Subject: Motorised ball stand for our rat treadmills

Hello,

Our neuroscience institute builds virtual-reality rigs for rats, for itself and for partner labs. We need the stand under the ball of a spherical treadmill, 20 a year. In free mode the rat turns the ball with its own feet. In driven mode the stand rolls the ball in any direction, or turns it on the spot, to show the rat a path.

The ball is foam, 430 mm across. With a rat of up to 0.5 kg it makes a payload of 1.35 kg. Driven, its top should reach 0.5 m/s in every direction, within half a second from rest, for two minutes in any ten. Changing mode should take under 3 seconds, with nobody touching the rig. No motor may press down on a finger or a tail under the ball.

The rig's frame clamps the ends of two 20 x 40 slotted profiles (slot 6), 700 mm long, lying flat with 80 mm between centres. They are part of the stand. Apart from them, nothing may show from above past the ball's outline. There is 40 mm of free height below the profiles. One person lifts the stand out for cleaning, so please keep it under 5 kg without the ball.

The rig has a 12 V, 12.5 A supply, from which the stand may draw 55 W in steady running. It has a latching stop button and a computer with USB. Urine and sugar water run down the ball every day, and we wipe everything with a damp cloth.

Our own small instrument workshop will build the stands. It has no money for moulds, and one technician assembles with hand tools. Material and bought parts should stay under 600 euros a stand.

Regards,
Rig workshop

## Design

**Rolling a ball any way, and letting go of it**

The payload is 1.35 kg, or 13.2 N. That is small, so the hard part is having two modes. Driven, the ball needs three controlled rotations. Free, it must touch nothing that drags.

Two driven rollers can't turn the ball on the spot, so I need three drives. An omni wheel drives along its rim and lets the ball slip sideways on its rollers, so three of them don't fight each other. I set them 120° apart, with axes rising outward at 35°. The axes then stand square to one another within half a degree, and each wheel handles its own share of any rotation.

The tilt also has to fit under the ball. A 100 mm wheel that touches a 430 mm ball at 35° from its lowest point has its centre at (215 + 50) x sin 35° = 152 mm from the axis, and its rollers reach out to 193 mm. The ball's outline is at 215 mm. At 45° the centre moves to 187 mm and the rollers reach 232 mm, which shows.

The wheels are double. A roller covers just over 20° of a 40° pitch, so a single row would drop the ball into gaps. Two rows set 20° apart overlap. The ball passes between rows 19.4 mm apart, and I accept the slight ripple. These wheels are catalogue goods.

For free mode, either the wheels retreat or the ball rises. Three wheels with hubs and motors weigh 3 x (0.37 + 0.10) = 1.4 kg and would drag 18 leads along. Three ball transfer units on a light spider weigh about 0.5 kg and need no wires. So the drives stand still and the spider lifts.

With the lift at 0, the ball clears the wheels by just under 3 mm. At -8 mm it lies on the wheels and the supports clear it by about 4 mm. The full range is -10 to +20 mm, and the raised end is for laying the ball on.

**What the wheels must give**

Rolled in its worst direction, the ball's top moves at the rim speed divided by cos 35°. For 0.5 m/s the rim needs 0.41 m/s, or 78 rpm. I take a 25 mm gearmotor that turns at 130 rpm unloaded, which gives 0.83 m/s.

For torque I take that higher speed, reached in 0.3 s:
- The ball's inertia is 0.4 x 0.85 x 0.215² = 0.016 kg m². It asks about 0.04 N m of the busiest wheel.
- The wheel itself asks about 0.02 N m.
- A rat standing 50 mm off the crown adds about 0.05 N m.

That makes 0.11 N m, besides what the motor's own rotor takes, against 0.35 N m rated. Grip is the real limit. I estimate that the ball climbs off a wheel above 0.13 N m, so the controller never ramps faster than 0.3 s, and takes twice that to reverse.

The wheel hangs on the motor's 4 mm shaft without an outer bearing. The ball presses with 13.2 / (3 cos 35°) = 5.4 N and the wheel's weight adds 3.0 N across the shaft. The wheel's middle is 43 mm from the gearbox's face and its outer row 53 mm, so at rest, with the rat on the crown, that is at most 5.4 x 53 + 3.0 x 43 = 415 N mm. At rest the shaft takes it: 66 MPa at the gearbox's face and 74 MPa where its flat begins, against the 200 MPa or more at which steel yields. Its fatigue at the flat, turning under driving loads, has yet to be worked out for the maker's steel. But the gearbox's bushes will wear. An outer bearing would need a second bracket outside each wheel, and the price aim speaks against that. If the load exceeds what the gearmotor's maker permits, which I must still ask, the bearing has to be added. The gearmotor becomes a wearing part, held by two screws and two cable ties.

Each motor lies in a printed cradle, with its rear in a socket that is open on top for the leads. A keel reaching 25 mm below the shaft's axis stiffens the trough. A 2.28 mm stainless plate on the gearbox's face carries torque and thrust into the keel's end. The hub is turned from aluminium 6061. It is locked on the shaft's flat, and its 26.8 mm spigot centres both rows of the wheel.

**A lift that only pushes the spider**

A micro linear actuator stands on the axis, its rear eye pinned in a fork under the base plate, between the profiles. At the top it pushes 13.2 N of payload, 5 N of spider and 17 N of springs: 35 N, which leaves 10 N of its rated 45 N for friction in the guides. Its lead screw locks itself, so there is no brake.

The spider isn't fastened to the actuator. It lies on the flared foot of a central block, and three springs and its own weight bring it down. If a finger holds the spider up, the block sinks away beneath it.

An off-centre ball would tip and turn a spider that had only this block. Three 8 mm stainless rods under the arms therefore slide in polymer bushes 45 mm long, and 24 mm of each rod is still inside at +20. Three rods fixed in one printed plate would jam in three tight bushes. One bush is gripped, and two float by 0.4 mm a side.

**Twenty a year without moulds**

The structural pieces are printed in PETG. Moulds are ruled out. A milled aluminium carrier would start as a 1.9 kg disc, which hurts both the mass and the price. Printing also makes the slanting sockets free of charge, but it asks for care with the layers. The cradles are printed lying down, so that the layers run along them, and are then bonded into the carrier with epoxy. As one piece with the carrier, they would bend across their layers. A broken cradle costs a carrier, and I accept that.

Metal stays where print is too soft or too thick: hubs, guide rods, motor plates and spring clips.

**Liquid, leads and the board**

Curbs 2 mm high surround the actuator's opening and the guides on the carrier, and the block's foot roofs the opening. Each encoder pocket has a 4 mm drain at its lowest corner. The motors themselves aren't sealed.

One board carries the controller and four current-limited bridges. It lies in a flat case under the profiles, 32 mm high with its lid, whose eaves stand out past the tray. Six leads from each motor run in a loose loop down beside the profiles to a keyed plug. Supply and stop button have different connectors, so they can't be exchanged. The stop button cuts the supply of all four bridges.

**Building and servicing**

The technician pins the actuator in its bracket, screws that to the base plate, and fixes the plate to the profiles with slot nuts. The carrier follows, with cradles bonded in, and then the central block. The spider is completed on the bench, lowered into the bushes and hooked to its springs. Motors, wheels and the case come last. Scallops in the spider let a key reach the carrier's screws. A worn motor comes out after its plug, its wheel, two keel screws and two ties.

**Check against the brief**

- Payload of 1.35 kg: met by wheels and lift as a standing load, as worked above. Friction in the guides and the life of the gearboxes' bushes are to be tested. The shafts' fatigue is open.
- Turning on the spot: met, with all three wheels turning alike.
- 0.5 m/s in every direction: 0.83 m/s unloaded at worst. Speed under load is to be tested.
- Full speed within 0.5 s: the ramp is 0.3 s. Grip is to be tested, since my margin rests on an estimate.
- Two minutes in ten: the controller allows a quarter of any ten minutes, to keep the printed cradles cool. Their temperature is to be tested.
- Mode change under 3 s: met, 8 mm at 6.5 mm/s takes 1.2 s.
- No motor pressing down: met under the spider and its arms, where only the springs, the weight and any ball on it press. Missed under the block's own foot, which the actuator pulls down to 1 mm above the curb. The spider covers that place, but a tail could get there. Before release, the actuator's rod must be freed from the block, yet still be kept from turning with its lead screw, so that it can only push the block up and the foot, too, comes down by weight and springs alone. The model doesn't have this change yet: its rod is still fastened to the block.
- Free rolling under the rat's feet: to be tested.
- Hidden under the ball: met, 193 mm against 215 mm.
- Profiles: met, two of 20 x 40 x 700 mm, slot 6, flat, 80 mm between centres.
- 40 mm below the profiles: met, 32 mm.
- Under 5 kg: met, about 3.8 kg estimated.
- 12 V and 55 W: met in steady running. Rolling the ball takes an estimated 0.5 A a motor, or 18 W for the three. All three at their rated 1.4 A, with the lift at 0.3 A, would take 54 W and leave only 1 W for the controller, but the ball climbs off its wheels long before that. At the motors' current limits it is 9 A for a moment, which the 12.5 A supply can give.
- Daily liquid: to be tested, above all at the open motors and along the leads. Before that, each motor needs a hood, and the support balls must change from bearing steel to stainless.
- Wiping: the raised spider leaves 33 mm above the carrier for a cloth. Reach into the wheels is to be tried.
- 600 euros: not costed. The parts list must be priced before release. Printed structure, catalogue wheels and motors without outer bearings serve it.

One habit must be taught: lay the ball on the raised supports, never on the wheels, because a dropped ball lands on those 4 mm shafts.

design.py (build123d, millimetres) builds the pieces and their assembly, and ends with product, the parts list, where each made piece names the folder of its shop programs. Its other words: bodies: what moves as one, the first standing still; joins: how the copies of a body hold; joints: a tree, each at 0 in the pose drawn; lifts_off: kept on by its weight, or free to be pulled out; stops: copies that meet at the end of a range; springs: their two ends; cables: drawn only; order: each copy with the way it comes from, and how far; show: about six seconds of the product at work; stands: false if it is held, hung or bolted down; mounted: what a wall, door or bench holds; part_of: the larger machine; carries: the load of its use; yearly: how many are made in a year; spec: the ratings, loads, sizes and flows of such a product; drives: what moves each axis; tools: tool points with their payload. Part 1 of 2:

FILE: design.py
"""Ball stand of a rodent VR treadmill: three inclined omni wheels drive the ball, three ball transfer units lift it clear."""

import math

from build123d import *


LOW = (Align.CENTER, Align.CENTER, Align.MIN)
HIGH = (Align.CENTER, Align.CENTER, Align.MAX)
FIT = 0.2  # play a side where printed pieces plug together
RIBS, RIB_D, RIB_CRUSH = 6, 2, 0.1  # crush ribs that grip a bought part in a printed seat
EDGE, LEAD_IN = 0.5, 1  # edge break; chamfer of what is plugged in blind
CLEAR = {3: 3.4, 4: 4.5, 5: 5.5}  # ISO 273 clearance holes
PITCH = {3: 0.5, 4: 0.7, 5: 0.8}
CAP_HEAD = {3: (5.5, 2.5), 4: (7, 3), 5: (8.5, 4)}  # ISO 4762: head, key
BUTTON_D, BUTTON_H, BUTTON_RIM, BUTTON_KEY = 5.7, 1.65, 0.25, 2  # ISO 7380, M3
NUT_AF, NUT_H, LOCK_NUT_H = 7, 3.2, 5  # ISO 4032 and ISO 10511, M4
INSERT_L = {3: 4, 4: 6, 5: 7}  # heat-set inserts, in holes of the thread + 1

# Rails: 20-series profile 20 x 40, slot 6
RAIL_L = 700  # the ends lie in the rig's frame
RAIL_W, RAIL_H, RAIL_CORNER = 40, 20, 1.5
RAIL_PITCH = 80
CASE_H = 32  # the board's case with its lid, under the rails
RAIL_TOP = CASE_H + RAIL_H
RAIL_BORE, RAIL_WEB, RAIL_FILLET = 4.2, 1.7, 0.4
SLOT_PITCH, SLOT_W, SLOT_LIP, SLOT_ROOM, SLOT_FLOOR, SLOT_DEEP = 20, 6, 1.8, 11, 5, 6.3
OUTER_SLOT, INNER_SLOT = (RAIL_PITCH + SLOT_PITCH) / 2, (RAIL_PITCH - SLOT_PITCH) / 2
SLOT_NUT_L, SLOT_NUT_W, SLOT_NUT_H, SLOT_NUT_BEVEL, SLOT_NUT_RIB, SLOT_NUT_END = 11.5, 8, 3.7, 1.7, 0.8, 4
SPARE_NUTS = [(-128, INNER_SLOT), (-93, -INNER_SLOT)]

# Base plate
BASE_L, BASE_W, BASE_SCREW_X = 144, 120, 65
BASE_T, BASE_SPOT_D, BASE_SPOT_DEEP = 8, 8, 1.2
COLLAR_L, COLLAR_W, COLLAR_H = 22, 25, 4  # locates and clocks the carrier

# Motor carrier
CARRIER_D = 135
CARRIER_H, CARRIER_UNDERCUT = 48, 18
CARRIER_Z = RAIL_TOP + BASE_T
CARRIER_TOP = CARRIER_Z + CARRIER_H
CARRIER_SCREW_R = 38
WEB_W, WEB_R = 10, 43  # a web round each screw stands in the cradle's socket, and keys the cradle
WELL_H, WELL_ROOF = 22, 7  # room for the actuator's body, under a roof that closes in on its tube
CURB_H, CURB_W = 2, 2.5  # rims that keep liquid out of the well and the guides

# Wheel drives; places along a drive are measured from the wheel's centre, outward
DRIVE_AZIMUTHS = (60, 180, 300)
DRIVE_TILT = 35
WHEEL_R, WHEEL_Z = 152, RAIL_TOP + 111  # both rows of rollers run level on a ball of 430
WHEEL_TURNS = (2, 122, -16)
MOTOR_FACE = -43

# Gearmotor, 25 mm, from its front face
GEARBOX_D, GEARBOX_L, GEARBOX_PLATE, SEAM = 25, 23, 4, 0.3
CAN_D, CAN_L, DIMPLE_D = 24.4, 31, 1.6
CAN_END = -GEARBOX_L - CAN_L
MOTOR_BOSS_D, MOTOR_BOSS_H, MOTOR_HOLES, MOTOR_HOLE_DEEP = 7, 2.5, 17, 3
SHAFT_D, SHAFT_FLAT, SHAFT_L, SHAFT_INSIDE = 4, 3.5, 12.5, 8
ENCODER_D, ENCODER_GAP, ENCODER_MAGNET_D, ENCODER_L = 21, 1.5, 14, 10
OUTLET_W, OUTLET_H, OUTLET_L, OUTLET_TOP = 10.5, 5, 2.8, 12  # six ways at 1.5

# Motor plate, on the gearbox's face: takes the motor's torque and thrust into the cradle's keel
MOTOR_PLATE_T, MOTOR_PLATE_PILOT = 2.28, 7.2  # M3 x 4 screws enter the gearbox by 2 at most, and stay clear of the gears
TAB_W, TAB_L, TAB_CORNER = 16, 23.5, 3
FACE_BOLTS = [(0, side * MOTOR_HOLES / 2) for side in (-1, 1)]
KEEL_BOLTS = [(-19.5, side * 4.2) for side in (-1, 1)]

# Motor cradle, from the motor's front face; printed apart from the carrier and bonded into it
CRADLE_D = 31
CRADLE_END = -105
KEEL_W, KEEL_DEEP, KEEL_END = 14, 25, -65  # carries the overhung wheel
WINDOW_W, WINDOW_END = 13, -57
DRAIN_D, DRAIN_AT = 4, -64.5  # lets out what runs down the motor into the encoder's pocket
LIP_START, LIP_END = -46, -38
TROUGH_W, TROUGH_EDGE = 26.6, -4.5  # its edge lies below the motor's axis
TIE_W, TIE_T, TIE_HEAD_L, TIE_HEAD_W, TIE_HEAD_H = 3.6, 1.2, 6.4, 6.2, 4.6
GEARBOX_TIE_AT, CAN_TIE_AT = -11.5, -34  # alike on all three motors, heads on top

# Omni wheel, bought whole: two rows, each of two half plates
WHEEL_D, WHEEL_BORE = 100, 27
ROLLERS, ROLLER_D, ROLLER_L, ROLLER_EDGE = 9, 18.4, 19.2, 0.8
ROLLER_R = (WHEEL_D - ROLLER_D) / 2
TUBE_D, TUBE_BORE, TUBE_L = 5, 3, 20.4
AXLE_D, AXLE_L, AXLE_GROOVE_D, AXLE_END_PLAY = 2.9, 26, 3, 0.3
PLATE_H, PLATE_FLAT_R = 9.7, 33
ROW_TURN = 60  # a roller and a half, and two screw holes
LUG_R, LUG_H, LUG_EDGE = 46.5, 5.2, 1.2
BAY_W, BAY_FLOOR, BAY_CORNER = 20.8, 31, 2.5
LUG_POCKET = [(36.5, 0.8), (44.6, 3.7)]  # radius, half width
LUG_FLOOR = 3
WHEEL_HOLES, WHEEL_PCD, NUT_POCKET_AF, NUT_POCKET_DEEP = 12, 47, 7.2, 7
FACE_RING_D, FACE_RING_W, FACE_RING_DEEP = 57.5, 1, 0.5
DRAFT = 1
HUB_SCREW_ANGLES, WHEEL_SCREW_ANGLES = (60, 180, 300), (0, 120, 240)

# Wheel hub, from the face that bears on the wheel
HUB_FACE = -2 * PLATE_H
HUB_FLANGE_D, HUB_FLANGE_T = 56, 2.5
HUB_BOSS_D, HUB_BOSS_END, HUB_BOSS_EDGE = 25, -20.7, 0.2
HUB_SPIGOT_D, HUB_SPIGOT_L, HUB_HOLLOW_D = 26.8, 25, 21  # centres both rows
HUB_RECESS_D, HUB_RECESS_DEEP = 8, 0.5  # clears the motor's boss
HUB_GROOVE_W, HUB_GROOVE_DEEP = 6.4, 1.7  # clears the heads of the gearbox's screws
HUB_LOCK_AT, HUB_LOCK_ANGLE, HUB_LOCK_L = -14.5, 90, 12

# Spider
ARM_AZIMUTHS = (0, 120, 240)
LIFT_RANGE, LIFT_SPARE = (-10, 20), 3  # spare: under the lowered spider, so that the end switch trips first
SPIDER_D = 100
SPIDER_H = 20
SPIDER_Z = CARRIER_TOP - LIFT_RANGE[0] + LIFT_SPARE
SPIDER_TOP = SPIDER_Z + SPIDER_H
SCALLOP_R, SCALLOP_AT = 20, 45
HORN_LAND, HORN_RAKE = 2, 9  # two horns are raked back underneath, where springs pass
KEYWAY_END, KEYWAY_DEEP = 17.5, 10
ARM_SCREW_R, ARM_NOTCH_R = 37, 46
BLOCK_W, BLOCK_PROUD = 20, 12
BLOCK_FOOT, BLOCK_LAND = 3, 1.6  # flared foot that carries the spider
CROSS_SCREW_Z, CROSS_SCREW_L = SPIDER_TOP - 6.3, 22  # its tip stands out of the block

# Arms and cups, from the middle of a cup's top face
CUP_TILT = 30
CUP_R, CUP_Z = 115.5, RAIL_TOP + 130
CUP_D, CUP_H = 66.5, 21
ARM_W, ARM_T, ARM_DROP = 20, 12, 2
ARM_TIP, CUP_SCREW_AT, CUP_SCREW_SEAT = -16.5, -23, -12  # the tip is screwed up against the cup
TONGUE_R, TONGUE_BOTTOM, TONGUE_TOP, TONGUE_BEVEL, HEEL_R = 24, 4, 15, 1.5, 56  # the level, dovetailed root, from the spider's axis and underside
HOLDER_D, HOLDER_H = 55.5, 7
HOLDER_SPIGOT_D, HOLDER_SPIGOT_L = 29, 6

# Ball transfer unit, 5/8 inch ball, press-in body of 24, from the underside of its rim
BALL_D, BALL_UP = 15.9, 2
TRANSFER_RIM_D, TRANSFER_RIM_T, TRANSFER_CAP_D, TRANSFER_CAP_H = 31, 1, 16.5, 4.4
TRANSFER_D, TRANSFER_DEEP = 24, 12

# Lift: micro linear actuator, from its rear eye, and three guide rods in plain polymer bushes of the size LM8LUU
ACTUATOR_CLOSED, STROKE = 82, LIFT_RANGE[1] - LIFT_RANGE[0]
ACTUATOR_L, ACTUATOR_W, ACTUATOR_BODY = 15, 18, (5, 37)
ACTUATOR_TUBE, ACTUATOR_TOP, ACTUATOR_ROD_D = 12, 73, 9
ACTUATOR_LUG, ACTUATOR_EYE, ACTUATOR_NUT_D, ACTUATOR_NUT_L = 8, 4.2, 10.4, 4
ACTUATOR_Z = CROSS_SCREW_Z - ACTUATOR_CLOSED + LIFT_RANGE[0]
BRACKET_L, BRACKET_W, BRACKET_T, FORK_L, FORK_DEEP, BRACKET_SCREW_X = 66, 20, 5, 26, 9, 26
GUIDE_D, GUIDE_L, GUIDE_WAY_D = 7.96, 57, 10  # when lowered, the rods end 2 above the rails
GUIDE_AF, GUIDE_SPIGOT_D, GUIDE_THREAD_L, GUIDE_DRILL_L = 13, 7, 14, 17.5
GUIDE_TOP = SPIDER_H - FIT  # the arm's screw squeezes the prints by no more than this play, and then seats on steel
BUSH_D, BUSH_BORE, BUSH_L, BUSH_SPAN, BUSH_GROOVE_W, BUSH_GROOVE_D = 15, 8.04, 45, 35, 1.1, 14.3
BUSH_BOSS_D, BUSH_BOSS_H, BUSH_LIP = 14, 3.4, 1  # each bush is shut in between a boss of the base plate and a lip of the carrier
BUSH_FLOAT, BUSH_END_PLAY = 0.4, 0.6  # a side, round a floating bush; under the lip, which must not centre it

# Return springs: two hook into clips, one is looped round two standing screws
# The actuator only pushes. The springs, with 5 N at the bottom and 17 N at the top, and its weight draw the spider down again.
SPRING_D, SPRING_WIRE, SPRING_COILS, SPRING_FREE, SPRING_L = 6, 0.7, 57, 50, 71.5
CLIP_T, CLIP_BEND_R, CLIP_W, CLIP_SPAN, CLIP_EYE_D, CLIP_CORNER = 0.76, 0.8, 7.5, 10.6, 2, 1.5
CLIP_H, UPPER_EYE_H, LOWER_EYE_H = 13.5, 11, 6  # the eyes that are used on the spider and on the carrier
CLIPPED_SPRINGS = [((-34, 24), 254, -1, -1), ((-2.5, -42.5), 9, 1, -1)]  # upper screw, heading, side of the upper and the lower ear
LOOPED_SPRING = ((-1.5, 44.5), 343)  # upper screw, heading
POST_NUTS, LOOP_GAP = 3, 3.4  # each loop lies between its screw's head and a stack of jammed nuts
POST_H = POST_NUTS * NUT_H + LOOP_GAP

# Driver board and its case
BOARD_L, BOARD_W, BOARD_T, BOARD_CORNER, BOARD_HOLE = 112, 76, 1.6, 3, 3.2
BOARD_BOLTS = [(sx * 51, sy * 33) for sx in (-1, 1) for sy in (-1, 1)]
BOARD_Z = 7
CASE_WALL, CASE_GAP, CASE_BOSS_D, CASE_POST_D, CASE_SCREW_X, CASE_HEAD_SINK = 2, 1, 7.5, 13, 50, 7.2
LID_L, LID_W, LID_CORNER, LID_SKIRT, LID_RIM = 140, 118, 6, 4, 2  # its eaves stand out over the plugs
TRAY_L, TRAY_W, TRAY_H = BOARD_L + 2 * CASE_GAP, BOARD_W + 2 * CASE_GAP, CASE_H - CASE_WALL
VENTS, VENT_L, VENT_W, VENT_PITCH = 7, 44, 3, 10
SUPPLY_Y, STOP_Y, TERMINAL_W = 17, -17, 14  # a polarised XT30 for the supply, a plug-in terminal of pitch 5.08 for the stop button: neither plug fits the other
CORD_LUG_L, CORD_LUG_W, CORD_LUG_T, CORD_SLOT = 14, 13, 7, (4.4, 2.4)  # the rig's two cords are tied to it
USB_X, USB_W = -16, 14
XH_PITCH, XH_RIM, XH_H, XH_MOUTH, XH_BACK, XH_WALL, XH_PIN, XH_HOLE, XH_PLUG_L = 2.5, 2.45, 6.1, 9.2, 2.2, 0.8, 0.64, 1, 8  # JST XH, side entry
MOTOR_SOCKETS = [(30, BOARD_W / 2 - XH_MOUTH, 0), (-30, XH_MOUTH - BOARD_W / 2, 180), (4, XH_MOUTH - BOARD_W / 2, 180)]  # x, y, turn on the board
LIFT_SOCKET = (BOARD_L / 2 - XH_MOUTH, -14, -90)
LEAD_D, LEAD_PITCH = 1.4, 1.5
LEAD_COLOURS = ("red", "black", "green", "blue", "yellow", "white")
LIFT_COLOURS = ("red", "black", "yellow", "purple", "orange")


def drive_frame(azimuth):
    """At a wheel's centre: z along the motor's shaft, x towards the ball."""
    return Rot(0, 0, azimuth) * Pos(WHEEL_R, 0, WHEEL_Z) * Rot(0, 90 - DRIVE_TILT, 0) * Rot(0, 0, 180)


def cup_frame(azimuth):
    """On a cup's top face: x outward along the arm, z towards the ball."""
    return Rot(0, 0, azimuth) * Pos(CUP_R, 0, CUP_Z) * Rot(0, -CUP_TILT, 0)


def polar(radius, azimuth, z=0):
    return Vector(radius * math.cos(math.radians(azimuth)), radius * math.sin(math.radians(azimuth)), z)


def spring_layout():
    """For each spring: upper hook, lower hook, upper screw, lower screw, heading."""
    loop = (SPRING_D - SPRING_WIRE) / 2
    (x, y), heading = LOOPED_SPRING
    top, bottom = SPIDER_TOP + POST_H - LOOP_GAP / 2, CARRIER_TOP + POST_H - LOOP_GAP / 2
    run = polar(math.sqrt((SPRING_L - 2 * loop) ** 2 - (top - bottom) ** 2), heading, bottom - top)
    upper, over = Vector(x, y, top), run.normalized() * loop
    rows = [(upper - over, upper + run + over, upper, upper + run, heading)]
    for (x, y), heading, upper_side, lower_side in CLIPPED_SPRINGS:
        upper = Vector(x, y, SPIDER_TOP + UPPER_EYE_H)
        ear, drop = polar(CLIP_SPAN / 2, heading + 90), upper.Z - CARRIER_TOP - LOWER_EYE_H
        hook = upper + ear * upper_side
        far = hook + polar(math.sqrt(SPRING_L ** 2 - drop ** 2), heading, -drop)
        rows.append((hook, far, upper, far - ear * lower_side, heading))
    return rows


SPRINGS = spring_layout()


def rail_section():
    flank = SLOT_DEEP - (SLOT_ROOM - SLOT_FLOOR) / 2
    slot = [(SLOT_W / 2, 1), (SLOT_W / 2, -SLOT_LIP), (SLOT_ROOM / 2, -SLOT_LIP), (SLOT_ROOM / 2, -flank), (SLOT_FLOOR / 2, -SLOT_DEEP)]
    neck = (SLOT_PITCH - SLOT_ROOM) / 2 - RAIL_WEB
    void = [(SLOT_DEEP, SLOT_FLOOR / 2), (neck, SLOT_FLOOR / 2 + SLOT_DEEP - neck), (neck, RAIL_H / 2 - SLOT_LIP)]
    void += [(-x, y) for x, y in reversed(void)]
    mouths = [Location((side * SLOT_PITCH / 2, up * RAIL_H / 2), 90 - 90 * up) for side in (-1, 1) for up in (-1, 1)]
    with BuildSketch() as section:
        RectangleRounded(RAIL_W, RAIL_H, RAIL_CORNER)
        with Locations(*mouths, *[Location((side * RAIL_W / 2, 0), -90 * side) for side in (-1, 1)]):
            Polygon(*reversed(slot), *[(-x, y) for x, y in slot], align=None, mode=Mode.SUBTRACT)
        Polygon(*void, *[(-x, -y) for x, y in void], align=None, mode=Mode.SUBTRACT)
        fillet([v for v in section.vertices() if abs(v.X) < RAIL_W / 2 - 2 * RAIL_CORNER or abs(v.Y) < RAIL_H / 2 - 2 * RAIL_CORNER], RAIL_FILLET)
        with GridLocations(SLOT_PITCH, 0, 2, 1):
            Circle(RAIL_BORE / 2, mode=Mode.SUBTRACT)
    return section.sketch


def make_rail():
    with BuildPart() as rail:
        extrude(Plane.YZ * rail_section(), RAIL_L / 2, both=True)
    return rail.part


def make_base_plate():
    with BuildPart() as base:
        Box(BASE_L, BASE_W, BASE_T, align=LOW)
        chamfer(base.edges().group_by(Axis.Z)[0], EDGE)
        Box(COLLAR_L, COLLAR_W, BASE_T + COLLAR_H, align=LOW)
        chamfer(base.edges().group_by(Axis.Z)[-1], EDGE)
        Box(ACTUATOR_L + 2 * EDGE, ACTUATOR_W + 2 * EDGE, BASE_T + COLLAR_H, align=LOW, mode=Mode.SUBTRACT)
        with PolarLocations(ARM_SCREW_R, 3, ARM_AZIMUTHS[0]):
            Cylinder(BUSH_BOSS_D / 2, BASE_T + BUSH_BOSS_H, align=LOW)
        chamfer(base.edges().filter_by(GeomType.CIRCLE).group_by(Axis.Z)[-1], EDGE)
        with Locations((0, 0, BASE_T)):
            with GridLocations(2 * BASE_SCREW_X, 2 * OUTER_SLOT, 2, 2):
                CounterBoreHole(CLEAR[4] / 2, BASE_SPOT_D / 2, BASE_SPOT_DEEP)
            with PolarLocations(CARRIER_SCREW_R, 3, DRIVE_AZIMUTHS[0]):
                CounterBoreHole(CLEAR[5] / 2, 3, INSERT_L[5])
            with PolarLocations(ARM_SCREW_R, 3, ARM_AZIMUTHS[0]):
                Hole(GUIDE_WAY_D / 2)
            with GridLocations(2 * BRACKET_SCREW_X, 0, 2, 1):
                CounterBoreHole(CLEAR[4] / 2, 2.5, INSERT_L[4])
    return base.part


def ribbed_seat(d, depth):
    """The room for a bought part of diameter d, gripped by crush ribs."""
    with BuildPart() as seat:
        Cylinder(d / 2 + FIT, depth, align=LOW)
        with PolarLocations((d + RIB_D) / 2 - RIB_CRUSH, RIBS):
            Cylinder(RIB_D / 2, depth, align=LOW, mode=Mode.SUBTRACT)
    return seat.part


def trough_flank():
    """One side of a trough's section, from its edge down to the keel."""
    side = TROUGH_W / 2
    return [(TROUGH_EDGE, side), (-math.sqrt((CRADLE_D / 2) ** 2 - side ** 2), side), (-KEEL_DEEP, KEEL_W / 2)]


def socket_web(play):
    """The carrier's web in a cradle's socket, in the motor's axes."""
    with BuildPart() as web:
        with Locations((drive_frame(0) * Pos(0, 0, MOTOR_FACE)).inverse() * Pos(0, 0, CARRIER_Z)):
            Box(WEB_R + play, WEB_W + 2 * play, CARRIER_H, align=(Align.MIN, Align.CENTER, Align.MIN))
    return web.part


def make_cradle():
    """A forked plug for the carrier, a socket for the motor's rear, open on top for the leads, and a keeled trough under the gearbox."""
    with BuildPart() as cradle:
        with Locations((0, 0, LIP_END)):
            Cylinder(CRADLE_D / 2, LIP_END - CRADLE_END, align=HIGH)
        add(socket_web(FIT), mode=Mode.SUBTRACT)
        chamfer(cradle.edges().group_by(Axis.Z)[0], LEAD_IN)
        with BuildSketch():
            Polygon(*trough_flank(), *[(x, -y) for x, y in reversed(trough_flank())], align=None)
        extrude(amount=KEEL_END)
        with BuildSketch(Plane.XZ):
            Polygon((CRADLE_D / 6, LIP_END), (CRADLE_D / 2, LIP_START - 2), (CRADLE_D / 2, LIP_END), align=None)
        extrude(amount=CRADLE_D / 2, both=True, mode=Mode.SUBTRACT)
        with Locations((FIT, 0)):  # the motor lies on the bed's floor, with its play above and behind it
            Cylinder(GEARBOX_D / 2 + FIT, GEARBOX_L + EDGE, align=HIGH, mode=Mode.SUBTRACT)
            Cylinder(CAN_D / 2 + FIT, EDGE - CAN_END, align=HIGH, mode=Mode.SUBTRACT)
        with BuildSketch():  # eight-sided, so that its roof prints without support
            RegularPolygon(ENCODER_D / 2 + EDGE, 8, major_radius=False, rotation=22.5)
        extrude(amount=CAN_END - ENCODER_L - 2, mode=Mode.SUBTRACT)
        with Locations(Pos(-ENCODER_D / 2 - EDGE, 0, DRAIN_AT) * Rot(0, 90 - DRIVE_TILT, 0)):  # plumb, from the pocket's lowest corner
            Cylinder(DRAIN_D / 2, CRADLE_D / 2, mode=Mode.SUBTRACT)
        Box(CRADLE_D, WINDOW_W, EDGE - WINDOW_END, align=(Align.MIN, Align.CENTER, Align.MAX), mode=Mode.SUBTRACT)
        with Locations(*KEEL_BOLTS):
            Hole(2, INSERT_L[3] + 1.5)
    return cradle.part


def make_motor_plate():
    """A disc on the gearbox's boss and two M3 holes, with a tab that is screwed to the cradle's keel."""
    with BuildPart() as plate:
        with BuildSketch() as outline:
            Rectangle(TAB_L, TAB_W, align=(Align.MAX, Align.CENTER))
            fillet(outline.vertices().group_by(Axis.X)[0], TAB_CORNER)
            Circle(GEARBOX_D / 2)
            Circle(MOTOR_PLATE_PILOT / 2, mode=Mode.SUBTRACT)
            with Locations(*FACE_BOLTS, *KEEL_BOLTS):
                Circle(CLEAR[3] / 2, mode=Mode.SUBTRACT)
        extrude(amount=MOTOR_PLATE_T)
    return plate.part


def cradle_socket():
    with BuildPart() as socket:
        with Locations((0, 0, CRADLE_END)):
            Cylinder(CRADLE_D / 2 + FIT, -CRADLE_END, align=LOW)
        add(socket_web(0), mode=Mode.SUBTRACT)
    return socket.part


def make_carrier():
    neck, lip = ACTUATOR_TUBE + 2 * EDGE, BUSH_BOSS_H + BUSH_L - SEAM + BUSH_END_PLAY
    guides = PolarLocations(ARM_SCREW_R, 3, ARM_AZIMUTHS[0]).local_locations
    with BuildPart() as carrier:
        Cylinder(CARRIER_D / 2, CARRIER_H, align=LOW)
        chamfer(carrier.edges().filter_by(GeomType.CIRCLE).sort_by(Axis.Z)[0], CARRIER_UNDERCUT)
        with BuildSketch(Plane.XY.offset(CARRIER_H)):  # curbs
            RectangleRounded(neck + 2 * CURB_W, neck + 2 * CURB_W, CURB_W)
            with Locations(*guides):
                Circle(BUSH_D / 2 + CURB_W)
        extrude(amount=CURB_H)
        Box(COLLAR_L + 2 * FIT, COLLAR_W + 2 * FIT, WELL_H, align=LOW, mode=Mode.SUBTRACT)
        chamfer(carrier.faces().sort_by(Axis.Z)[0].inner_wires()[0].edges(), EDGE)
        with BuildSketch(Plane.XY.offset(WELL_H)):
            Rectangle(COLLAR_L + 2 * FIT, COLLAR_W + 2 * FIT)
        with BuildSketch(Plane.XY.offset(WELL_H + WELL_ROOF)):
            Rectangle(neck, neck)
        loft(ruled=True, mode=Mode.SUBTRACT)
        Box(neck, neck, CARRIER_H + CURB_H, align=LOW, mode=Mode.SUBTRACT)
        with Locations(*[Pos(0, 0, -CARRIER_Z) * drive_frame(a) * Pos(0, 0, MOTOR_FACE) for a in DRIVE_AZIMUTHS]):
            add(cradle_socket(), mode=Mode.SUBTRACT)
        with Locations((0, 0, CARRIER_H)):
            with PolarLocations(CARRIER_SCREW_R, 3, DRIVE_AZIMUTHS[0]):
                Hole(CLEAR[5] / 2, CARRIER_H)
            with Locations(*[(screw.X, screw.Y) for _, _, _, screw, _ in SPRINGS]):
                CounterBoreHole(CLEAR[4] / 2, 2.5, INSERT_L[4], INSERT_L[4] + 3)
        # The first bush is gripped and leads; the other two float, so that the three rods can't bind
        with Locations(guides[0]):
            add(ribbed_seat(BUSH_D, lip - FIT), mode=Mode.SUBTRACT)
        with Locations(*guides[1:]):
            Cylinder(BUSH_D / 2 + BUSH_FLOAT, lip - BUSH_FLOAT, align=LOW, mode=Mode.SUBTRACT)
        for guide, play in zip(guides, (FIT, BUSH_FLOAT, BUSH_FLOAT)):
            with Locations(guide):
                Cone(BUSH_D / 2 + play + EDGE, BUSH_D / 2 + play - EDGE, 2 * EDGE, align=LOW, mode=Mode.SUBTRACT)
                Cylinder(BUSH_D / 2 - BUSH_LIP, CARRIER_H + CURB_H, align=LOW, mode=Mode.SUBTRACT)
                with Locations((0, 0, lip - play)):
                    Cone(BUSH_D / 2 + play, BUSH_D / 2 - BUSH_LIP, BUSH_LIP + play, align=LOW, mode=Mode.SUBTRACT)  # the lip stands over the bush's chamfer
    return carrier.part


def make_gearbox():
    with BuildPart() as gearbox:
        Cylinder(GEARBOX_D / 2, GEARBOX_L, align=HIGH)
        chamfer(gearbox.edges().filter_by(GeomType.CIRCLE), SEAM)
        with Locations((0, 0, -GEARBOX_PLATE), (0, 0, GEARBOX_PLATE - GEARBOX_L)):  # seams of the end plates
            Cylinder(GEARBOX_D, SEAM, mode=Mode.SUBTRACT)
            Cylinder(GEARBOX_D / 2 - SEAM, SEAM)
        with Locations(*FACE_BOLTS):
            Hole(1.5, MOTOR_HOLE_DEEP)
        Cylinder(MOTOR_BOSS_D / 2, MOTOR_BOSS_H, align=LOW)
        Cylinder(SHAFT_D / 2 + 0.02, 2 * SHAFT_INSIDE + 0.2, mode=Mode.SUBTRACT)
    return gearbox.part


def make_motor_can():
    with BuildPart() as can:
        with Locations((0, 0, -GEARBOX_L)):
            Cylinder(CAN_D / 2, CAN_L, align=HIGH)
        fillet(can.edges().filter_by(GeomType.CIRCLE).sort_by(Axis.Z)[-1], 2 * EDGE)
        with Locations((0, 0, -GEARBOX_L - 3)):
            with PolarLocations(CAN_D / 2, 4, 45):
                Cylinder(DIMPLE_D / 2, 2 * SEAM, rotation=(0, 90, 0), mode=Mode.SUBTRACT)
    return can.part


def make_encoder():
    """Board, magnet disc, two Hall sensors, and the lead outlet, which stands free in the cradle's window."""
    with BuildPart() as encoder:
        with Locations((0, 0, CAN_END)):
            Cylinder(MOTOR_BOSS_D / 2, ENCODER_L, align=HIGH)
            with Locations((OUTLET_TOP - OUTLET_H / 2, 0)):
                Box(OUTLET_H, OUTLET_W, OUTLET_L, align=HIGH)
        with Locations((0, 0, CAN_END - ENCODER_GAP)):
            Cylinder(ENCODER_D / 2, BOARD_T, align=HIGH)
            with PolarLocations(ENCODER_MAGNET_D / 2 + 1.5, 2, 135, 180):
                Box(1.5, 4, ENCODER_L - 2 * ENCODER_GAP, align=HIGH)
        with Locations((0, 0, CAN_END - ENCODER_L)):
            Cylinder(ENCODER_MAGNET_D / 2, ENCODER_L / 2, align=LOW)
    return encoder.part


def make_motor_shaft():
    with BuildPart() as shaft:
        with Locations((0, 0, -SHAFT_INSIDE)):
            Cylinder(SHAFT_D / 2 - 0.01, SHAFT_INSIDE + SHAFT_L, align=LOW)
        chamfer(shaft.edges().group_by(Axis.Z)[-1], SEAM)
        with Locations((SHAFT_FLAT - SHAFT_D / 2, 0, MOTOR_BOSS_H + 1)):
            Box(SHAFT_D, SHAFT_D, SHAFT_L, align=(Align.MIN, Align.CENTER, Align.MIN), mode=Mode.SUBTRACT)
    return shaft.part


def tie_loop(motor_d, grow):
    """The outline that a strap takes round a motor and the trough under it."""
    r, side = motor_d / 2, TROUGH_W / 2
    touch = polar(r, math.degrees(math.atan2(side, TROUGH_EDGE) - math.acos(r / math.hypot(side, TROUGH_EDGE))))
    with BuildSketch() as loop:
        with BuildLine():
            ThreePointArc((touch.X, -touch.Y), (r, 0), touch)
            Polyline(touch, *trough_flank(), *[(x, -y) for x, y in reversed(trough_flank())], (touch.X, -touch.Y))
        make_face()
        if grow:
            offset(amount=grow)
    return loop.sketch


def make_tie(motor_d):
    with BuildPart() as tie:
        with Locations((motor_d / 2 + TIE_HEAD_H / 2 + FIT, 0)):
            Box(TIE_HEAD_H, TIE_HEAD_L, TIE_HEAD_W)
            fillet(tie.edges().filter_by(Axis.X), TIE_T)
            Box(TIE_HEAD_H, 2 * TIE_T, TIE_W + 0.6, mode=Mode.SUBTRACT)
            Box(TIE_HEAD_H, TIE_T, TIE_W)  # the tail, cut flush
        extrude(tie_loop(motor_d, TIE_T) - tie_loop(motor_d, 0), TIE_W / 2, both=True)
    return tie.part


def make_gearbox_tie():
    return make_tie(GEARBOX_D)


def make_can_tie():
    return make_tie(CAN_D)


def wedge(rows):
    """A pocket's outline about the x axis, from (radius, half width) rows."""
    with BuildSketch() as outline:
        Polygon(*[(r, -w) for r, w in rows], *reversed(rows), align=None)
        fillet(outline.vertices(), EDGE)
    return outline.sketch


def make_wheel_plate():
    """Half of a row of rollers; the split face, with the axles' grooves, lies on z = 0."""
    lean = math.tan(math.radians(DRAFT))
    half_pitch = 180 / ROLLERS
    with BuildPart() as plate:
        with BuildSketch(Plane.XZ) as section:
            Polygon((WHEEL_BORE / 2, 0), (LUG_R, 0), (LUG_R - LUG_H * lean, LUG_H), (PLATE_FLAT_R, PLATE_H), (WHEEL_BORE / 2 + PLATE_H * lean, PLATE_H), align=None)
            fillet(section.vertices().sort_by(Axis.X)[-2], LUG_EDGE)
            with Locations((FACE_RING_D / 2, PLATE_H)):
                Rectangle(FACE_RING_W, 2 * FACE_RING_DEEP, mode=Mode.SUBTRACT)
        revolve(axis=Axis.Z)
        with BuildSketch(Plane.XY.offset(PLATE_H)):  # bays for the rollers
            with PolarLocations(BAY_FLOOR + ROLLER_D / 2, ROLLERS, half_pitch):
                RectangleRounded(ROLLER_D + 2 * PLATE_H * lean, BAY_W + 2 * PLATE_H * lean, BAY_CORNER)
        extrude(amount=-PLATE_H, taper=DRAFT, mode=Mode.SUBTRACT)
        with PolarLocations(ROLLER_R, ROLLERS, half_pitch):
            Cylinder(AXLE_GROOVE_D / 2, AXLE_L + 2 * AXLE_END_PLAY, rotation=(90, 0, 0), mode=Mode.SUBTRACT)
        for k in range(ROLLERS):
            extrude(Pos(0, 0, PLATE_H) * Rot(0, 0, 2 * k * half_pitch) * wedge(LUG_POCKET), LUG_FLOOR - PLATE_H, taper=DRAFT, mode=Mode.SUBTRACT)
        with BuildSketch(Plane.XY.offset(PLATE_H)):
            with PolarLocations(WHEEL_PCD / 2, WHEEL_HOLES):
                RegularPolygon(NUT_POCKET_AF / 2 + NUT_POCKET_DEEP * lean, 6, major_radius=False)
        extrude(amount=-NUT_POCKET_DEEP, taper=DRAFT, mode=Mode.SUBTRACT)
        with PolarLocations(WHEEL_PCD / 2, WHEEL_HOLES):
            Cylinder(CLEAR[4] / 2, PLATE_H, align=LOW, mode=Mode.SUBTRACT)
    return plate.part


def make_roller():
    """A barrel whose crown follows the wheel's circle."""
    end = math.sqrt(WHEEL_D ** 2 - ROLLER_L ** 2) / 2 - ROLLER_R
    with BuildPart() as roller:
        with BuildSketch(Plane.XZ) as section:
            with BuildLine():
                Polyline((end, ROLLER_L / 2), (TUBE_D / 2, ROLLER_L / 2), (TUBE_D / 2, -ROLLER_L / 2), (end, -ROLLER_L / 2))
                ThreePointArc((end, -ROLLER_L / 2), (ROLLER_D / 2, 0), (end, ROLLER_L / 2))
            make_face()
            fillet(section.vertices().group_by(Axis.X)[-1], ROLLER_EDGE)
        revolve(axis=Axis.Z)
    return roller.part


def make_roller_tube():
    with BuildPart() as tube:
        Cylinder(TUBE_D / 2, TUBE_L)
        Hole(TUBE_BORE / 2)
    return tube.part


def make_roller_axle():
    with BuildPart() as axle:
        Cylinder(AXLE_D / 2, AXLE_L)
    return axle.part


def make_hub():
    with BuildPart() as hub:
        Cylinder(HUB_FLANGE_D / 2, HUB_FLANGE_T, align=HIGH)
        Cylinder(HUB_BOSS_D / 2, -HUB_BOSS_END, align=HIGH)
        Cylinder(HUB_SPIGOT_D / 2, HUB_SPIGOT_L, align=LOW)
        Cylinder(HUB_HOLLOW_D / 2, HUB_SPIGOT_L, align=LOW, mode=Mode.SUBTRACT)
        rims = hub.edges().filter_by(GeomType.CIRCLE)
        chamfer(rims.group_by(Axis.Z)[-1] + rims.group_by(SortBy.RADIUS)[-1], EDGE)
        chamfer(hub.edges().group_by(Axis.Z)[0], HUB_BOSS_EDGE)
        with BuildSketch(Plane.XY.offset(HUB_BOSS_END)):
            Circle((MOTOR_HOLES + HUB_GROOVE_W) / 2)
            Circle((MOTOR_HOLES - HUB_GROOVE_W) / 2, mode=Mode.SUBTRACT)
        extrude(amount=HUB_GROOVE_DEEP, mode=Mode.SUBTRACT)
        with Locations(Pos(0, 0, HUB_BOSS_END) * Rot(180, 0, 0)):
            CounterBoreHole(SHAFT_D / 2, HUB_RECESS_D / 2, HUB_RECESS_DEEP)  # for the motor's 4 mm D-shaft
        with PolarLocations(WHEEL_PCD / 2, len(HUB_SCREW_ANGLES), HUB_SCREW_ANGLES[0]):
            Hole(CLEAR[4] / 2)
        with Locations(Rot(0, 0, HUB_LOCK_ANGLE) * Pos(0, 0, HUB_LOCK_AT) * Rot(0, 90, 0)):
            Cylinder(2, HUB_BOSS_D, align=LOW, mode=Mode.SUBTRACT)  # M4
    return hub.part


def block_foot(grow):
    with BuildPart() as foot:
        width = BLOCK_W + 2 * (BLOCK_FOOT + grow)
        Box(width, width, BLOCK_LAND - grow, align=LOW)
        extrude(foot.faces().sort_by(Axis.Z)[-1], BLOCK_FOOT, taper=45)
    return foot.part


def dovetail(play):
    """The section of a tongue and, under it, of a guide rod's collar, across an arm."""
    side = [(GUIDE_AF / 2 + play, 0), (GUIDE_AF / 2 + play, TONGUE_BOTTOM), (ARM_W / 2 + play, TONGUE_BOTTOM + (ARM_W - GUIDE_AF) / 2), (ARM_W / 2 + play, TONGUE_TOP)]
    with BuildSketch() as section:
        Polygon(*side, *[(-y, z) for y, z in reversed(side)], align=None)
    return section.sketch


def make_spider_plate():
    """It lies on the central block's foot, and nothing but the springs and its weight holds it down."""
    way = BLOCK_W + 2 * FIT
    horn = math.degrees(math.acos((SCALLOP_AT ** 2 + (SPIDER_D / 2) ** 2 - SCALLOP_R ** 2) / (SCALLOP_AT * SPIDER_D)))  # from a scallop's middle
    tip = polar(SPIDER_D / 2, DRIVE_AZIMUTHS[0] - horn)
    with BuildPart() as spider:
        with BuildSketch():
            Circle(SPIDER_D / 2)
            with PolarLocations(SCALLOP_AT, 3, DRIVE_AZIMUTHS[0]):  # let a key reach the carrier's screws
                Circle(SCALLOP_R, mode=Mode.SUBTRACT)
            Rectangle(way, way, mode=Mode.SUBTRACT)
            # Grooves that let the cross screw's head and tip sink with the block
            for side, out, d in ((-1, 4, CAP_HEAD[4][0]), (1, CROSS_SCREW_L - BLOCK_W, 4)):
                with Locations((side * way / 2, 0)):
                    Rectangle(2 * (out + FIT), d + 4 * FIT, mode=Mode.SUBTRACT)
        extrude(amount=SPIDER_H)
        add(block_foot(FIT), mode=Mode.SUBTRACT)
        with Locations((KEYWAY_END, 0, SPIDER_H)):  # the way in for the cross screw
            Box(SPIDER_D, way, KEYWAY_DEEP, align=(Align.MAX, Align.CENTER, Align.MAX), mode=Mode.SUBTRACT)
        for azimuth in ARM_AZIMUTHS:
            extrude(Rot(0, 0, azimuth) * (Plane.YZ.offset(TONGUE_R - FIT) * dovetail(FIT)), SPIDER_D / 2, dir=polar(1, azimuth), mode=Mode.SUBTRACT)
        with PolarLocations(ARM_NOTCH_R, 3, ARM_AZIMUTHS[0]):
            with Locations((0, 0, TONGUE_TOP)):
                Box(SPIDER_D / 2, ARM_W + 2 * FIT, SPIDER_H, align=(Align.MIN, Align.CENTER, Align.MIN), mode=Mode.SUBTRACT)
        with Locations((0, 0, SPIDER_H)):
            with Locations(*[(screw.X, screw.Y) for _, _, screw, _, _ in SPRINGS]):
                CounterBoreHole(CLEAR[4] / 2, 2.5, INSERT_L[4], INSERT_L[4] + 3)
        with PolarLocations(ARM_SCREW_R, 3, ARM_AZIMUTHS[0]):
            Cylinder((GUIDE_SPIGOT_D + FIT) / 2, SPIDER_H, align=LOW, mode=Mode.SUBTRACT)
        with Locations((tip.X, tip.Y), (tip.X, -tip.Y)):
            knee = SPIDER_H - HORN_LAND - HORN_RAKE
            Cylinder(HORN_RAKE + EDGE, knee, align=LOW, mode=Mode.SUBTRACT)
            with Locations((0, 0, knee)):
                Cone(HORN_RAKE + EDGE, EDGE, HORN_RAKE, align=LOW, mode=Mode.SUBTRACT)
    return spider.part


def make_central_block():
    """The head of the lift: its foot pushes the spider up and roofs the carrier's well, and the actuator's eye is pinned inside it."""
    pin = CROSS_SCREW_Z - SPIDER_Z
    with BuildPart() as block:
        Box(BLOCK_W, BLOCK_W, SPIDER_H + BLOCK_PROUD, align=LOW)
        chamfer(block.edges().group_by(Axis.Z)[-1], EDGE)
        add(block_foot(0))
        Box(ACTUATOR_TUBE + 2 * EDGE, ACTUATOR_TUBE + 2 * EDGE, pin - ACTUATOR_CLOSED + ACTUATOR_TOP + 2 * EDGE, align=LOW, mode=Mode.SUBTRACT)
        Cylinder(ACTUATOR_ROD_D / 2 + FIT, pin + ACTUATOR_ROD_D / 2 + EDGE, align=LOW, mode=Mode.SUBTRACT)
        with Locations(Pos(BLOCK_W / 2, 0, pin) * Rot(0, 90, 0)):
            CounterBoreHole(ACTUATOR_EYE / 2, 2.5, INSERT_L[3])
    return block.part


def make_arm():
    """In its cup's axes. Its tongue slides into the spider's dovetail, where the guide rod pins it and clamps it up against the roof."""
    spider = cup_frame(0).inverse() * Pos(0, 0, SPIDER_Z)
    tilt, shoulder = math.radians(CUP_TILT), ARM_NOTCH_R + FIT
    top, bottom = -ARM_DROP, -ARM_DROP - ARM_T
    tongue = [(spider * Pos(r, 0, z)).position for r, z in ((shoulder, TONGUE_TOP), (TONGUE_R, TONGUE_TOP), (TONGUE_R, TONGUE_BOTTOM), (shoulder, TONGUE_BOTTOM))]
    heel, step = (((r - CUP_R + z * math.sin(tilt)) / math.cos(tilt), z) for r, z in ((HEEL_R, bottom), (shoulder, top)))
    with BuildPart() as arm:
        with BuildSketch(Plane.XZ) as side:
            Polygon(*[(p.X, p.Z) for p in tongue], heel, (ARM_TIP, bottom), (ARM_TIP, top), step, align=None)
            chamfer(side.vertices().sort_by(Axis.Y)[-1], EDGE)
            with Locations((tongue[2].X, tongue[2].Z)):  # lead-in, square to the shank
                Rectangle(2 * TONGUE_BEVEL, ARM_T, mode=Mode.SUBTRACT)
        extrude(amount=ARM_W / 2, both=True)
        with BuildSketch(Plane(spider * Plane.YZ.location)):
            Rectangle(2 * ARM_W, TONGUE_TOP - EDGE, align=(Align.CENTER, Align.MIN))
            add(dovetail(0), mode=Mode.SUBTRACT)
        extrude(amount=HEEL_R, mode=Mode.SUBTRACT)
        with Locations(spider * Pos(ARM_SCREW_R, 0, SPIDER_H)):
            Hole((GUIDE_SPIGOT_D + FIT) / 2, SPIDER_H)
        with Locations(Pos(CUP_SCREW_AT, 0, bottom) * Rot(180, 0, 0)):
            CounterBoreHole(CLEAR[3] / 2, CAP_HEAD[3][0] / 2 + EDGE, CUP_SCREW_SEAT - bottom, ARM_T)
    return arm.part


def make_cup():
    with BuildPart() as cup:
        Cylinder(CUP_D / 2, CUP_H, align=HIGH)
        Hole(HOLDER_SPIGOT_D / 2 + FIT)  # takes the holder's spigot, and lets dirt fall through
        rims = cup.edges().filter_by(GeomType.CIRCLE).group_by(Axis.Z)
        chamfer(rims[0] + rims[-1], EDGE)
        with Locations((ARM_TIP + FIT, 0, -ARM_DROP)):  # slot for the arm, open below
            Box(CUP_D, ARM_W + 2 * FIT, CUP_H, align=(Align.MAX, Align.CENTER, Align.MAX), mode=Mode.SUBTRACT)
        with Locations((CUP_SCREW_AT, 0)):
            Hole(CLEAR[3] / 2)
    return cup.part


def make_holder():
    with BuildPart() as holder:
        Cylinder(HOLDER_D / 2, HOLDER_H, align=LOW)
        Cylinder(HOLDER_SPIGOT_D / 2, HOLDER_SPIGOT_L, align=HIGH)
        rims = holder.edges().filter_by(GeomType.CIRCLE).group_by(Axis.Z)
        chamfer(rims[0] + rims[-1], EDGE)
        with Locations((0, 0, -HOLDER_SPIGOT_L)):  # seat of the press-in ball transfer unit
            add(ribbed_seat(TRANSFER_D, HOLDER_SPIGOT_L + HOLDER_H), mode=Mode.SUBTRACT)
        with Locations((0, 0, HOLDER_H)):
            Cone(TRANSFER_D / 2 - EDGE, TRANSFER_D / 2 + EDGE, 2 * EDGE, align=HIGH, mode=Mode.SUBTRACT)
        with Locations((CUP_SCREW_AT, 0)):
            Cylinder(2, INSERT_L[3] + 1.2, align=LOW, mode=Mode.SUBTRACT)
    return holder.part


def make_transfer_housing():
    with BuildPart() as housing:
        Cylinder(TRANSFER_D / 2, TRANSFER_DEEP, align=HIGH)
        fillet(housing.edges().group_by(Axis.Z)[0], TRANSFER_D / 8)
        Cylinder(TRANSFER_RIM_D / 2, TRANSFER_RIM_T, align=LOW)
        with Locations((0, 0, TRANSFER_RIM_T)):
            Cone(TRANSFER_RIM_D / 2, TRANSFER_CAP_D / 2, TRANSFER_CAP_H - TRANSFER_RIM_T, align=LOW)
        fillet(housing.edges().filter_by(GeomType.CIRCLE).filter_by_position(Axis.Z, TRANSFER_RIM_T / 2, TRANSFER_CAP_H + EDGE), TRANSFER_RIM_T)  # the pressed cap's rolled rim and lip
        with Locations((0, 0, BALL_UP)):
            Sphere(BALL_D / 2 + 0.1, mode=Mode.SUBTRACT)
    return housing.part


def make_transfer_ball():
    with BuildPart() as ball:
        with Locations((0, 0, BALL_UP)):
            Sphere(BALL_D / 2)
    return ball.part


def make_actuator_housing():
    with BuildPart() as housing:
        with BuildSketch(Plane.XY.offset(ACTUATOR_BODY[0])):
            RectangleRounded(ACTUATOR_L, ACTUATOR_W, 2)
        extrude(amount=ACTUATOR_BODY[1] - ACTUATOR_BODY[0])
        with BuildSketch(Plane.XY.offset(ACTUATOR_BODY[1])):
            RectangleRounded(ACTUATOR_TUBE, ACTUATOR_TUBE, 1)
        extrude(amount=ACTUATOR_TOP - ACTUATOR_BODY[1])
        Box(ACTUATOR_LUG, ACTUATOR_ROD_D, ACTUATOR_BODY[0], align=LOW)
        Cylinder(ACTUATOR_ROD_D / 2, ACTUATOR_LUG, rotation=(0, 90, 0))
        Cylinder(ACTUATOR_EYE / 2, ACTUATOR_L, rotation=(0, 90, 0), mode=Mode.SUBTRACT)
        with Locations((0, 0, ACTUATOR_BODY[1])):  # the nut's way ends at the two end switches
            Cylinder(ACTUATOR_NUT_D / 2 + 0.05, STROKE + ACTUATOR_NUT_L, align=LOW, mode=Mode.SUBTRACT)
            Cylinder(ACTUATOR_ROD_D / 2 + 0.05, ACTUATOR_TOP, align=LOW, mode=Mode.SUBTRACT)
    return housing.part


def make_actuator_rod():
    with BuildPart() as rod:
        with Locations((0, 0, ACTUATOR_BODY[1])):
            Cylinder(ACTUATOR_NUT_D / 2, ACTUATOR_NUT_L, align=LOW)
            Cylinder(ACTUATOR_ROD_D / 2, ACTUATOR_CLOSED + ACTUATOR_ROD_D / 2 - ACTUATOR_BODY[1], align=LOW)
        chamfer(rod.edges().group_by(Axis.Z)[-1], 2 * EDGE)
        with Locations((0, 0, ACTUATOR_CLOSED)):
            Cylinder(ACTUATOR_EYE / 2, ACTUATOR_L, rotation=(0, 90, 0), mode=Mode.SUBTRACT)
    return rod.part


def make_lift_bracket():
    """A fork under the base plate for the actuator's rear eye, which lies at the origin."""
    top = RAIL_TOP - ACTUATOR_Z
    with BuildPart() as bracket:
        with BuildSketch(Plane.XZ) as side:
            with Locations((0, top)):
                Rectangle(BRACKET_L, BRACKET_T, align=(Align.CENTER, Align.MAX))
                Rectangle(FORK_L, top + FORK_DEEP, align=(Align.CENTER, Align.MAX))
            chamfer(side.vertices().group_by(Axis.Y)[0], 3)
            with Locations((0, ACTUATOR_BODY[0] - EDGE)):
                Rectangle(ACTUATOR_L + 2 * EDGE, top, align=(Align.CENTER, Align.MIN), mode=Mode.SUBTRACT)
            Rectangle(ACTUATOR_LUG + 2 * FIT, 2 * ACTUATOR_BODY[0], mode=Mode.SUBTRACT)
        extrude(amount=BRACKET_W / 2, both=True)
        Cylinder(ACTUATOR_EYE / 2, FORK_L, rotation=(0, 90, 0), mode=Mode.SUBTRACT)
        with BuildSketch(Plane.YZ.offset(FORK_L / 2)):
            RegularPolygon(NUT_POCKET_AF / 2, 6, major_radius=False)
        extrude(amount=-NUT_H, mode=Mode.SUBTRACT)
        with GridLocations(2 * BRACKET_SCREW_X, 0, 2, 1):
            Hole(CLEAR[4] / 2)
    return bracket.part


def make_guide_rod():
    """From the spider's underside. The hexagon lies in the dovetail's slot, so that the rod can't turn under the arm's screw."""
    with BuildPart() as rod:
        Cylinder(GUIDE_D / 2, GUIDE_L, align=HIGH)
        chamfer(rod.edges().group_by(Axis.Z)[0], LEAD_IN)
        with BuildSketch():
            RegularPolygon(GUIDE_AF / 2, 6, major_radius=False)
        extrude(amount=TONGUE_BOTTOM)
        Cylinder(GUIDE_SPIGOT_D / 2, GUIDE_TOP, align=LOW)
        chamfer(rod.edges().group_by(Axis.Z)[-1], SEAM)
        with Locations((0, 0, GUIDE_TOP)):
            Hole(2.5, GUIDE_THREAD_L)  # M5
            Hole((5 - PITCH[5]) / 2, GUIDE_DRILL_L)
    return rod.part


def make_linear_bush():
    with BuildPart() as bush:
        Cylinder(BUSH_D / 2, BUSH_L)
        chamfer(bush.edges().filter_by(GeomType.CIRCLE), SEAM)
        with Locations(*[(0, 0, side * (BUSH_SPAN - BUSH_GROOVE_W) / 2) for side in (-1, 1)]):
            Cylinder(BUSH_D, BUSH_GROOVE_W, mode=Mode.SUBTRACT)
            Cylinder(BUSH_GROOVE_D / 2, BUSH_GROOVE_W)
        Hole(BUSH_BORE / 2)
    return bush.part


def make_spring():
    with BuildPart() as spring:
        Cylinder(SPRING_D / 2, SPRING_L, align=LOW)
        Hole(SPRING_D / 2 - SPRING_WIRE)
    return spring.part


def make_spring_clip():
    width = CLIP_SPAN + CLIP_T
    with BuildPart() as clip:
        with BuildSketch(Plane.YZ):
            RectangleRounded(width, 3 * CLIP_H, CLIP_BEND_R + CLIP_T, align=(Align.CENTER, Align.MIN))
            with Locations((0, CLIP_T)):
                RectangleRounded(width - 2 * CLIP_T, 3 * CLIP_H, CLIP_BEND_R, align=(Align.CENTER, Align.MIN), mode=Mode.SUBTRACT)
            Rectangle(width, 2 * CLIP_H, mode=Mode.INTERSECT)
        extrude(amount=CLIP_W / 2, both=True)
        fillet(clip.edges().filter_by(Axis.Y).group_by(Axis.Z)[-1], CLIP_CORNER)
        Hole(CLEAR[4] / 2)
        with Locations((0, 0, UPPER_EYE_H), (0, 0, LOWER_EYE_H)):
            Cylinder(CLIP_EYE_D / 2, width, rotation=(90, 0, 0), mode=Mode.SUBTRACT)
    return clip.part


def socket_place(x, y, turn):
    return Location((x, y, BOARD_T), turn)

def make_driver_board():
    with BuildPart() as board:
        with BuildSketch():
            RectangleRounded(BOARD_L, BOARD_W, BOARD_CORNER)
            with Locations(*BOARD_BOLTS):
                Circle(BOARD_HOLE / 2, mode=Mode.SUBTRACT)
            for (x, y, turn), ways in [*[(s, len(LEAD_COLOURS)) for s in MOTOR_SOCKETS], (LIFT_SOCKET, len(LIFT_COLOURS))]:
                with Locations(Location((x, y), turn)):
                    with GridLocations(XH_PITCH, 0, ways, 1):
                        Circle(XH_HOLE / 2, mode=Mode.SUBTRACT)
        extrude(amount=BOARD_T)
    return board.part


def make_board_case():
    """A tray under the rails, vented through its floor, with a notch at each plug and terminal."""
    post_y = (OUTER_SLOT + TRAY_W / 2) / 2
    with BuildPart() as case:
        with BuildSketch():
            RectangleRounded(TRAY_L + 2 * CASE_WALL, TRAY_W + 2 * CASE_WALL, BOARD_CORNER + CASE_GAP + CASE_WALL)
            with GridLocations(2 * CASE_SCREW_X, 2 * OUTER_SLOT, 2, 2):
                Circle(CASE_POST_D / 2)
            with GridLocations(2 * CASE_SCREW_X, 2 * post_y, 2, 2):
                Rectangle(CASE_POST_D / 2, OUTER_SLOT - TRAY_W / 2)
        extrude(amount=TRAY_H)
        with BuildSketch(Plane.XY.offset(CASE_WALL)):
            RectangleRounded(TRAY_L, TRAY_W, BOARD_CORNER + CASE_GAP)
        extrude(amount=TRAY_H, mode=Mode.SUBTRACT)
        with BuildSketch():
            with GridLocations(VENT_PITCH, 0, VENTS, 1):
                SlotOverall(VENT_L, VENT_W, rotation=90)
        extrude(amount=CASE_WALL, mode=Mode.SUBTRACT)
        with BuildSketch(Plane.XY.offset(BOARD_Z)):
            with Locations(*[(x, math.copysign(TRAY_W / 2, y)) for x, y, _ in MOTOR_SOCKETS]):
                Rectangle((len(LEAD_COLOURS) + 2) * XH_PITCH, 4 * CASE_WALL)
            with Locations((TRAY_L / 2, LIFT_SOCKET[1])):
                Rectangle(4 * CASE_WALL, (len(LIFT_COLOURS) + 2) * XH_PITCH)
            with Locations((USB_X, TRAY_W / 2)):
                Rectangle(USB_W, 4 * CASE_WALL)
            with Locations((-TRAY_L / 2, SUPPLY_Y), (-TRAY_L / 2, STOP_Y)):
                Rectangle(4 * CASE_WALL, TERMINAL_W)
        extrude(amount=TRAY_H, mode=Mode.SUBTRACT)
        with BuildSketch():
            with Locations(((-TRAY_L - CORD_LUG_L) / 2, 0)):
                RectangleRounded(CORD_LUG_L, CORD_LUG_W, CASE_WALL / 2)
                with Locations((-CORD_LUG_L / 4, 0)):
                    Rectangle(*CORD_SLOT, mode=Mode.SUBTRACT)
        extrude(amount=CORD_LUG_T)
        with Locations(*[(x, y, BOARD_Z) for x, y in BOARD_BOLTS]):
            Cylinder(CASE_BOSS_D / 2, BOARD_Z, align=HIGH)
            Hole(2, INSERT_L[3] + 1.4)
        with Locations(Plane.XY.reverse()):
            with GridLocations(2 * CASE_SCREW_X, 2 * OUTER_SLOT, 2, 2):
                CounterBoreHole(CLEAR[4] / 2, 4, CASE_HEAD_SINK)
    return case.part


def make_case_lid():
    """A shut roof between tray and rails. What runs down from the ball drips off its skirt, clear of the plugs."""
    with BuildPart() as lid:
        with BuildSketch():
            RectangleRounded(TRAY_L - 2 * FIT, TRAY_W - 2 * FIT, BOARD_CORNER + CASE_GAP)
            offset(amount=-CASE_WALL, mode=Mode.SUBTRACT)
        extrude(amount=-LID_RIM)  # locates it in the tray
        chamfer(lid.faces().sort_by(Axis.Z)[0].outer_wire().edges(), EDGE)
        with BuildSketch():
            RectangleRounded(LID_L, LID_W, LID_CORNER)
        extrude(amount=CASE_WALL)
        with BuildSketch():
            RectangleRounded(LID_L, LID_W, LID_CORNER)
            offset(amount=-CASE_WALL, mode=Mode.SUBTRACT)
        extrude(amount=-LID_SKIRT)
        with GridLocations(2 * CASE_SCREW_X, 2 * OUTER_SLOT, 2, 2):
            Hole(CLEAR[4] / 2)
    return lid.part


def make_plug(ways, grip=0.06):
    """JST XH housing with its two keys, as it sits in its socket."""
    width = (ways - 1) * XH_PITCH + 2 * (XH_RIM - XH_WALL) + grip
    with BuildPart() as plug:
        with Locations((0, XH_BACK + XH_WALL + XH_PLUG_L / 2, XH_H / 2)):
            Box(width, XH_PLUG_L, XH_H - 2 * XH_WALL)
            with GridLocations((ways - 1) * XH_PITCH, 0, 2, 1):
                Box(XH_WALL, XH_PLUG_L, XH_H / 2, align=LOW)
    return plug.part


def make_socket(ways):
    """JST XH side-entry header: pins on the x axis, mouth towards +y."""
    width = (ways - 1) * XH_PITCH + 2 * XH_RIM
    with BuildPart() as socket:
        with Locations((0, XH_BACK)):
            Box(width, XH_MOUTH - XH_BACK, XH_H, align=(Align.CENTER, Align.MIN, Align.MIN))
        with Locations((0, 0, XH_H / 2)):
            with GridLocations(XH_PITCH, 0, ways, 1):
                Box(XH_PIN, XH_PIN, XH_H, align=HIGH)
                Box(XH_PIN, XH_BACK, XH_PIN, align=(Align.CENTER, Align.MIN, Align.MAX))
        add(make_plug(ways, grip=0), mode=Mode.SUBTRACT)
    return socket.part


def make_slot_nut():
    with BuildPart() as nut:
        with Locations((-SLOT_NUT_END, 0)):
            Box(SLOT_NUT_L, SLOT_NUT_W, SLOT_NUT_H, align=(Align.MIN, Align.CENTER, Align.MAX))
            chamfer(nut.edges().filter_by(Axis.X).group_by(Axis.Z)[0], SLOT_NUT_BEVEL)
            Box(SLOT_NUT_L, SLOT_W - FIT, SLOT_NUT_RIB, align=(Align.MIN, Align.CENTER, Align.MIN))
        Hole(2)
    return nut.part


def make_cap_screw(d, length):
    head, key = CAP_HEAD[d]
    with BuildPart() as screw:
        Cylinder(head / 2, d, align=LOW)
        Cylinder(d / 2, length, align=HIGH)
        rims = screw.edges().filter_by(GeomType.CIRCLE).group_by(Axis.Z)
        chamfer(rims[0] + rims[-1], d / 10)
        with BuildSketch(Plane.XY.offset(d)):
            RegularPolygon(key / 2, 6, major_radius=False)
        extrude(amount=-0.55 * d, mode=Mode.SUBTRACT)
    return screw.part


def make_button_screw(length):
    with BuildPart() as screw:
        with BuildSketch(Plane.XZ):
            with BuildLine():
                Polyline((BUTTON_KEY * 0.6, BUTTON_H), (0, BUTTON_H), (0, 0), (BUTTON_D / 2, 0), (BUTTON_D / 2, BUTTON_RIM))
                RadiusArc((BUTTON_D / 2, BUTTON_RIM), (BUTTON_KEY * 0.6, BUTTON_H), -BUTTON_D / 2)
            make_face()
        revolve(axis=Axis.Z)
        Cylinder(1.5, length, align=HIGH)
        chamfer(screw.edges().group_by(Axis.Z)[0], SEAM)
        with BuildSketch(Plane.XY.offset(BUTTON_H)):
            RegularPolygon(BUTTON_KEY / 2, 6, major_radius=False)
        extrude(amount=-BUTTON_KEY / 2, mode=Mode.SUBTRACT)
    return screw.part


def make_nut(height=NUT_H):
    with BuildPart() as nut:
        with BuildSketch():
            RegularPolygon(NUT_AF / 2, 6, major_radius=False)
        extrude(amount=NUT_H)
        Cylinder(NUT_AF / 2 - FIT, height, align=LOW)
        Hole(2)
    return nut.part


def make_insert(d, length):
    with BuildPart() as insert:
        Cylinder((d + 1) / 2, length, align=HIGH)
        Hole(d / 2)
    return insert.part


# Places
FLIP = Rot(180, 0, 0)
DRIVES = [drive_frame(a) for a in DRIVE_AZIMUTHS]
MOTORS = [d * Pos(0, 0, MOTOR_FACE) for d in DRIVES]
WHEELS = [d * Rot(0, 0, turn) for d, turn in zip(DRIVES, WHEEL_TURNS)]
ROWS = [w * row for w in WHEELS for row in (Pos(0, 0, -PLATE_H), Pos(0, 0, PLATE_H) * Rot(0, 0, ROW_TURN))]
AXLES = [row * Rot(0, 0, (k + 0.5) * 360 / ROLLERS) * Pos(ROLLER_R, 0, 0) * Rot(90, 0, 0) for row in ROWS for k in range(ROLLERS)]
HUB_BOLTS, WHEEL_BOLTS = ([w * Rot(0, 0, a) * Pos(WHEEL_PCD / 2, 0, 0) for w in WHEELS for a in angles] for angles in (HUB_SCREW_ANGLES, WHEEL_SCREW_ANGLES))
NUT_SEAT = 2 * PLATE_H - NUT_POCKET_DEEP
HUB_LOCKS = [w * Rot(0, 0, HUB_LOCK_ANGLE) * Pos(SHAFT_FLAT - SHAFT_D / 2 + HUB_LOCK_L, 0, HUB_FACE + HUB_LOCK_AT) * Rot(0, 90, 0) for w in WHEELS]
CUPS = [cup_frame(a) for a in ARM_AZIMUTHS]
TRANSFERS = [c * Pos(0, 0, HOLDER_H) for c in CUPS]
BASE_BOLTS = [(sx * BASE_SCREW_X, sy * OUTER_SLOT) for sx in (-1, 1) for sy in (-1, 1)]
CASE_BOLTS = [(sx * CASE_SCREW_X, sy * OUTER_SLOT) for sx in (-1, 1) for sy in (-1, 1)]
BOARD = Pos(0, 0, BOARD_Z)
UPPER_ANCHORS = [Location((screw.X, screw.Y, SPIDER_TOP), heading) for _, _, screw, _, heading in SPRINGS]
LOWER_ANCHORS = [Location((screw.X, screw.Y, CARRIER_TOP), heading) for _, _, _, screw, heading in SPRINGS]
CLIPS = UPPER_ANCHORS[1:] + LOWER_ANCHORS[1:]

if __name__ == "__main__":
    rail, cradle, plate, hub, arm, cup, holder = make_rail(), make_cradle(), make_wheel_plate(), make_hub(), make_arm(), make_cup(), make_holder()
    roller, tube, axle, guide, bush, spring, clip = make_roller(), make_roller_tube(), make_roller_axle(), make_guide_rod(), make_linear_bush(), make_spring(), make_spring_clip()
    gearbox, can, encoder, shaft, gearbox_tie, can_tie = make_gearbox(), make_motor_can(), make_encoder(), make_motor_shaft(), make_gearbox_tie(), make_can_tie()
    transfer, ball, socket, plug = make_transfer_housing(), make_transfer_ball(), make_socket(6), make_plug(6)
    slot_nut, nut, lock_nut = make_slot_nut(), make_nut(), make_nut(LOCK_NUT_H)
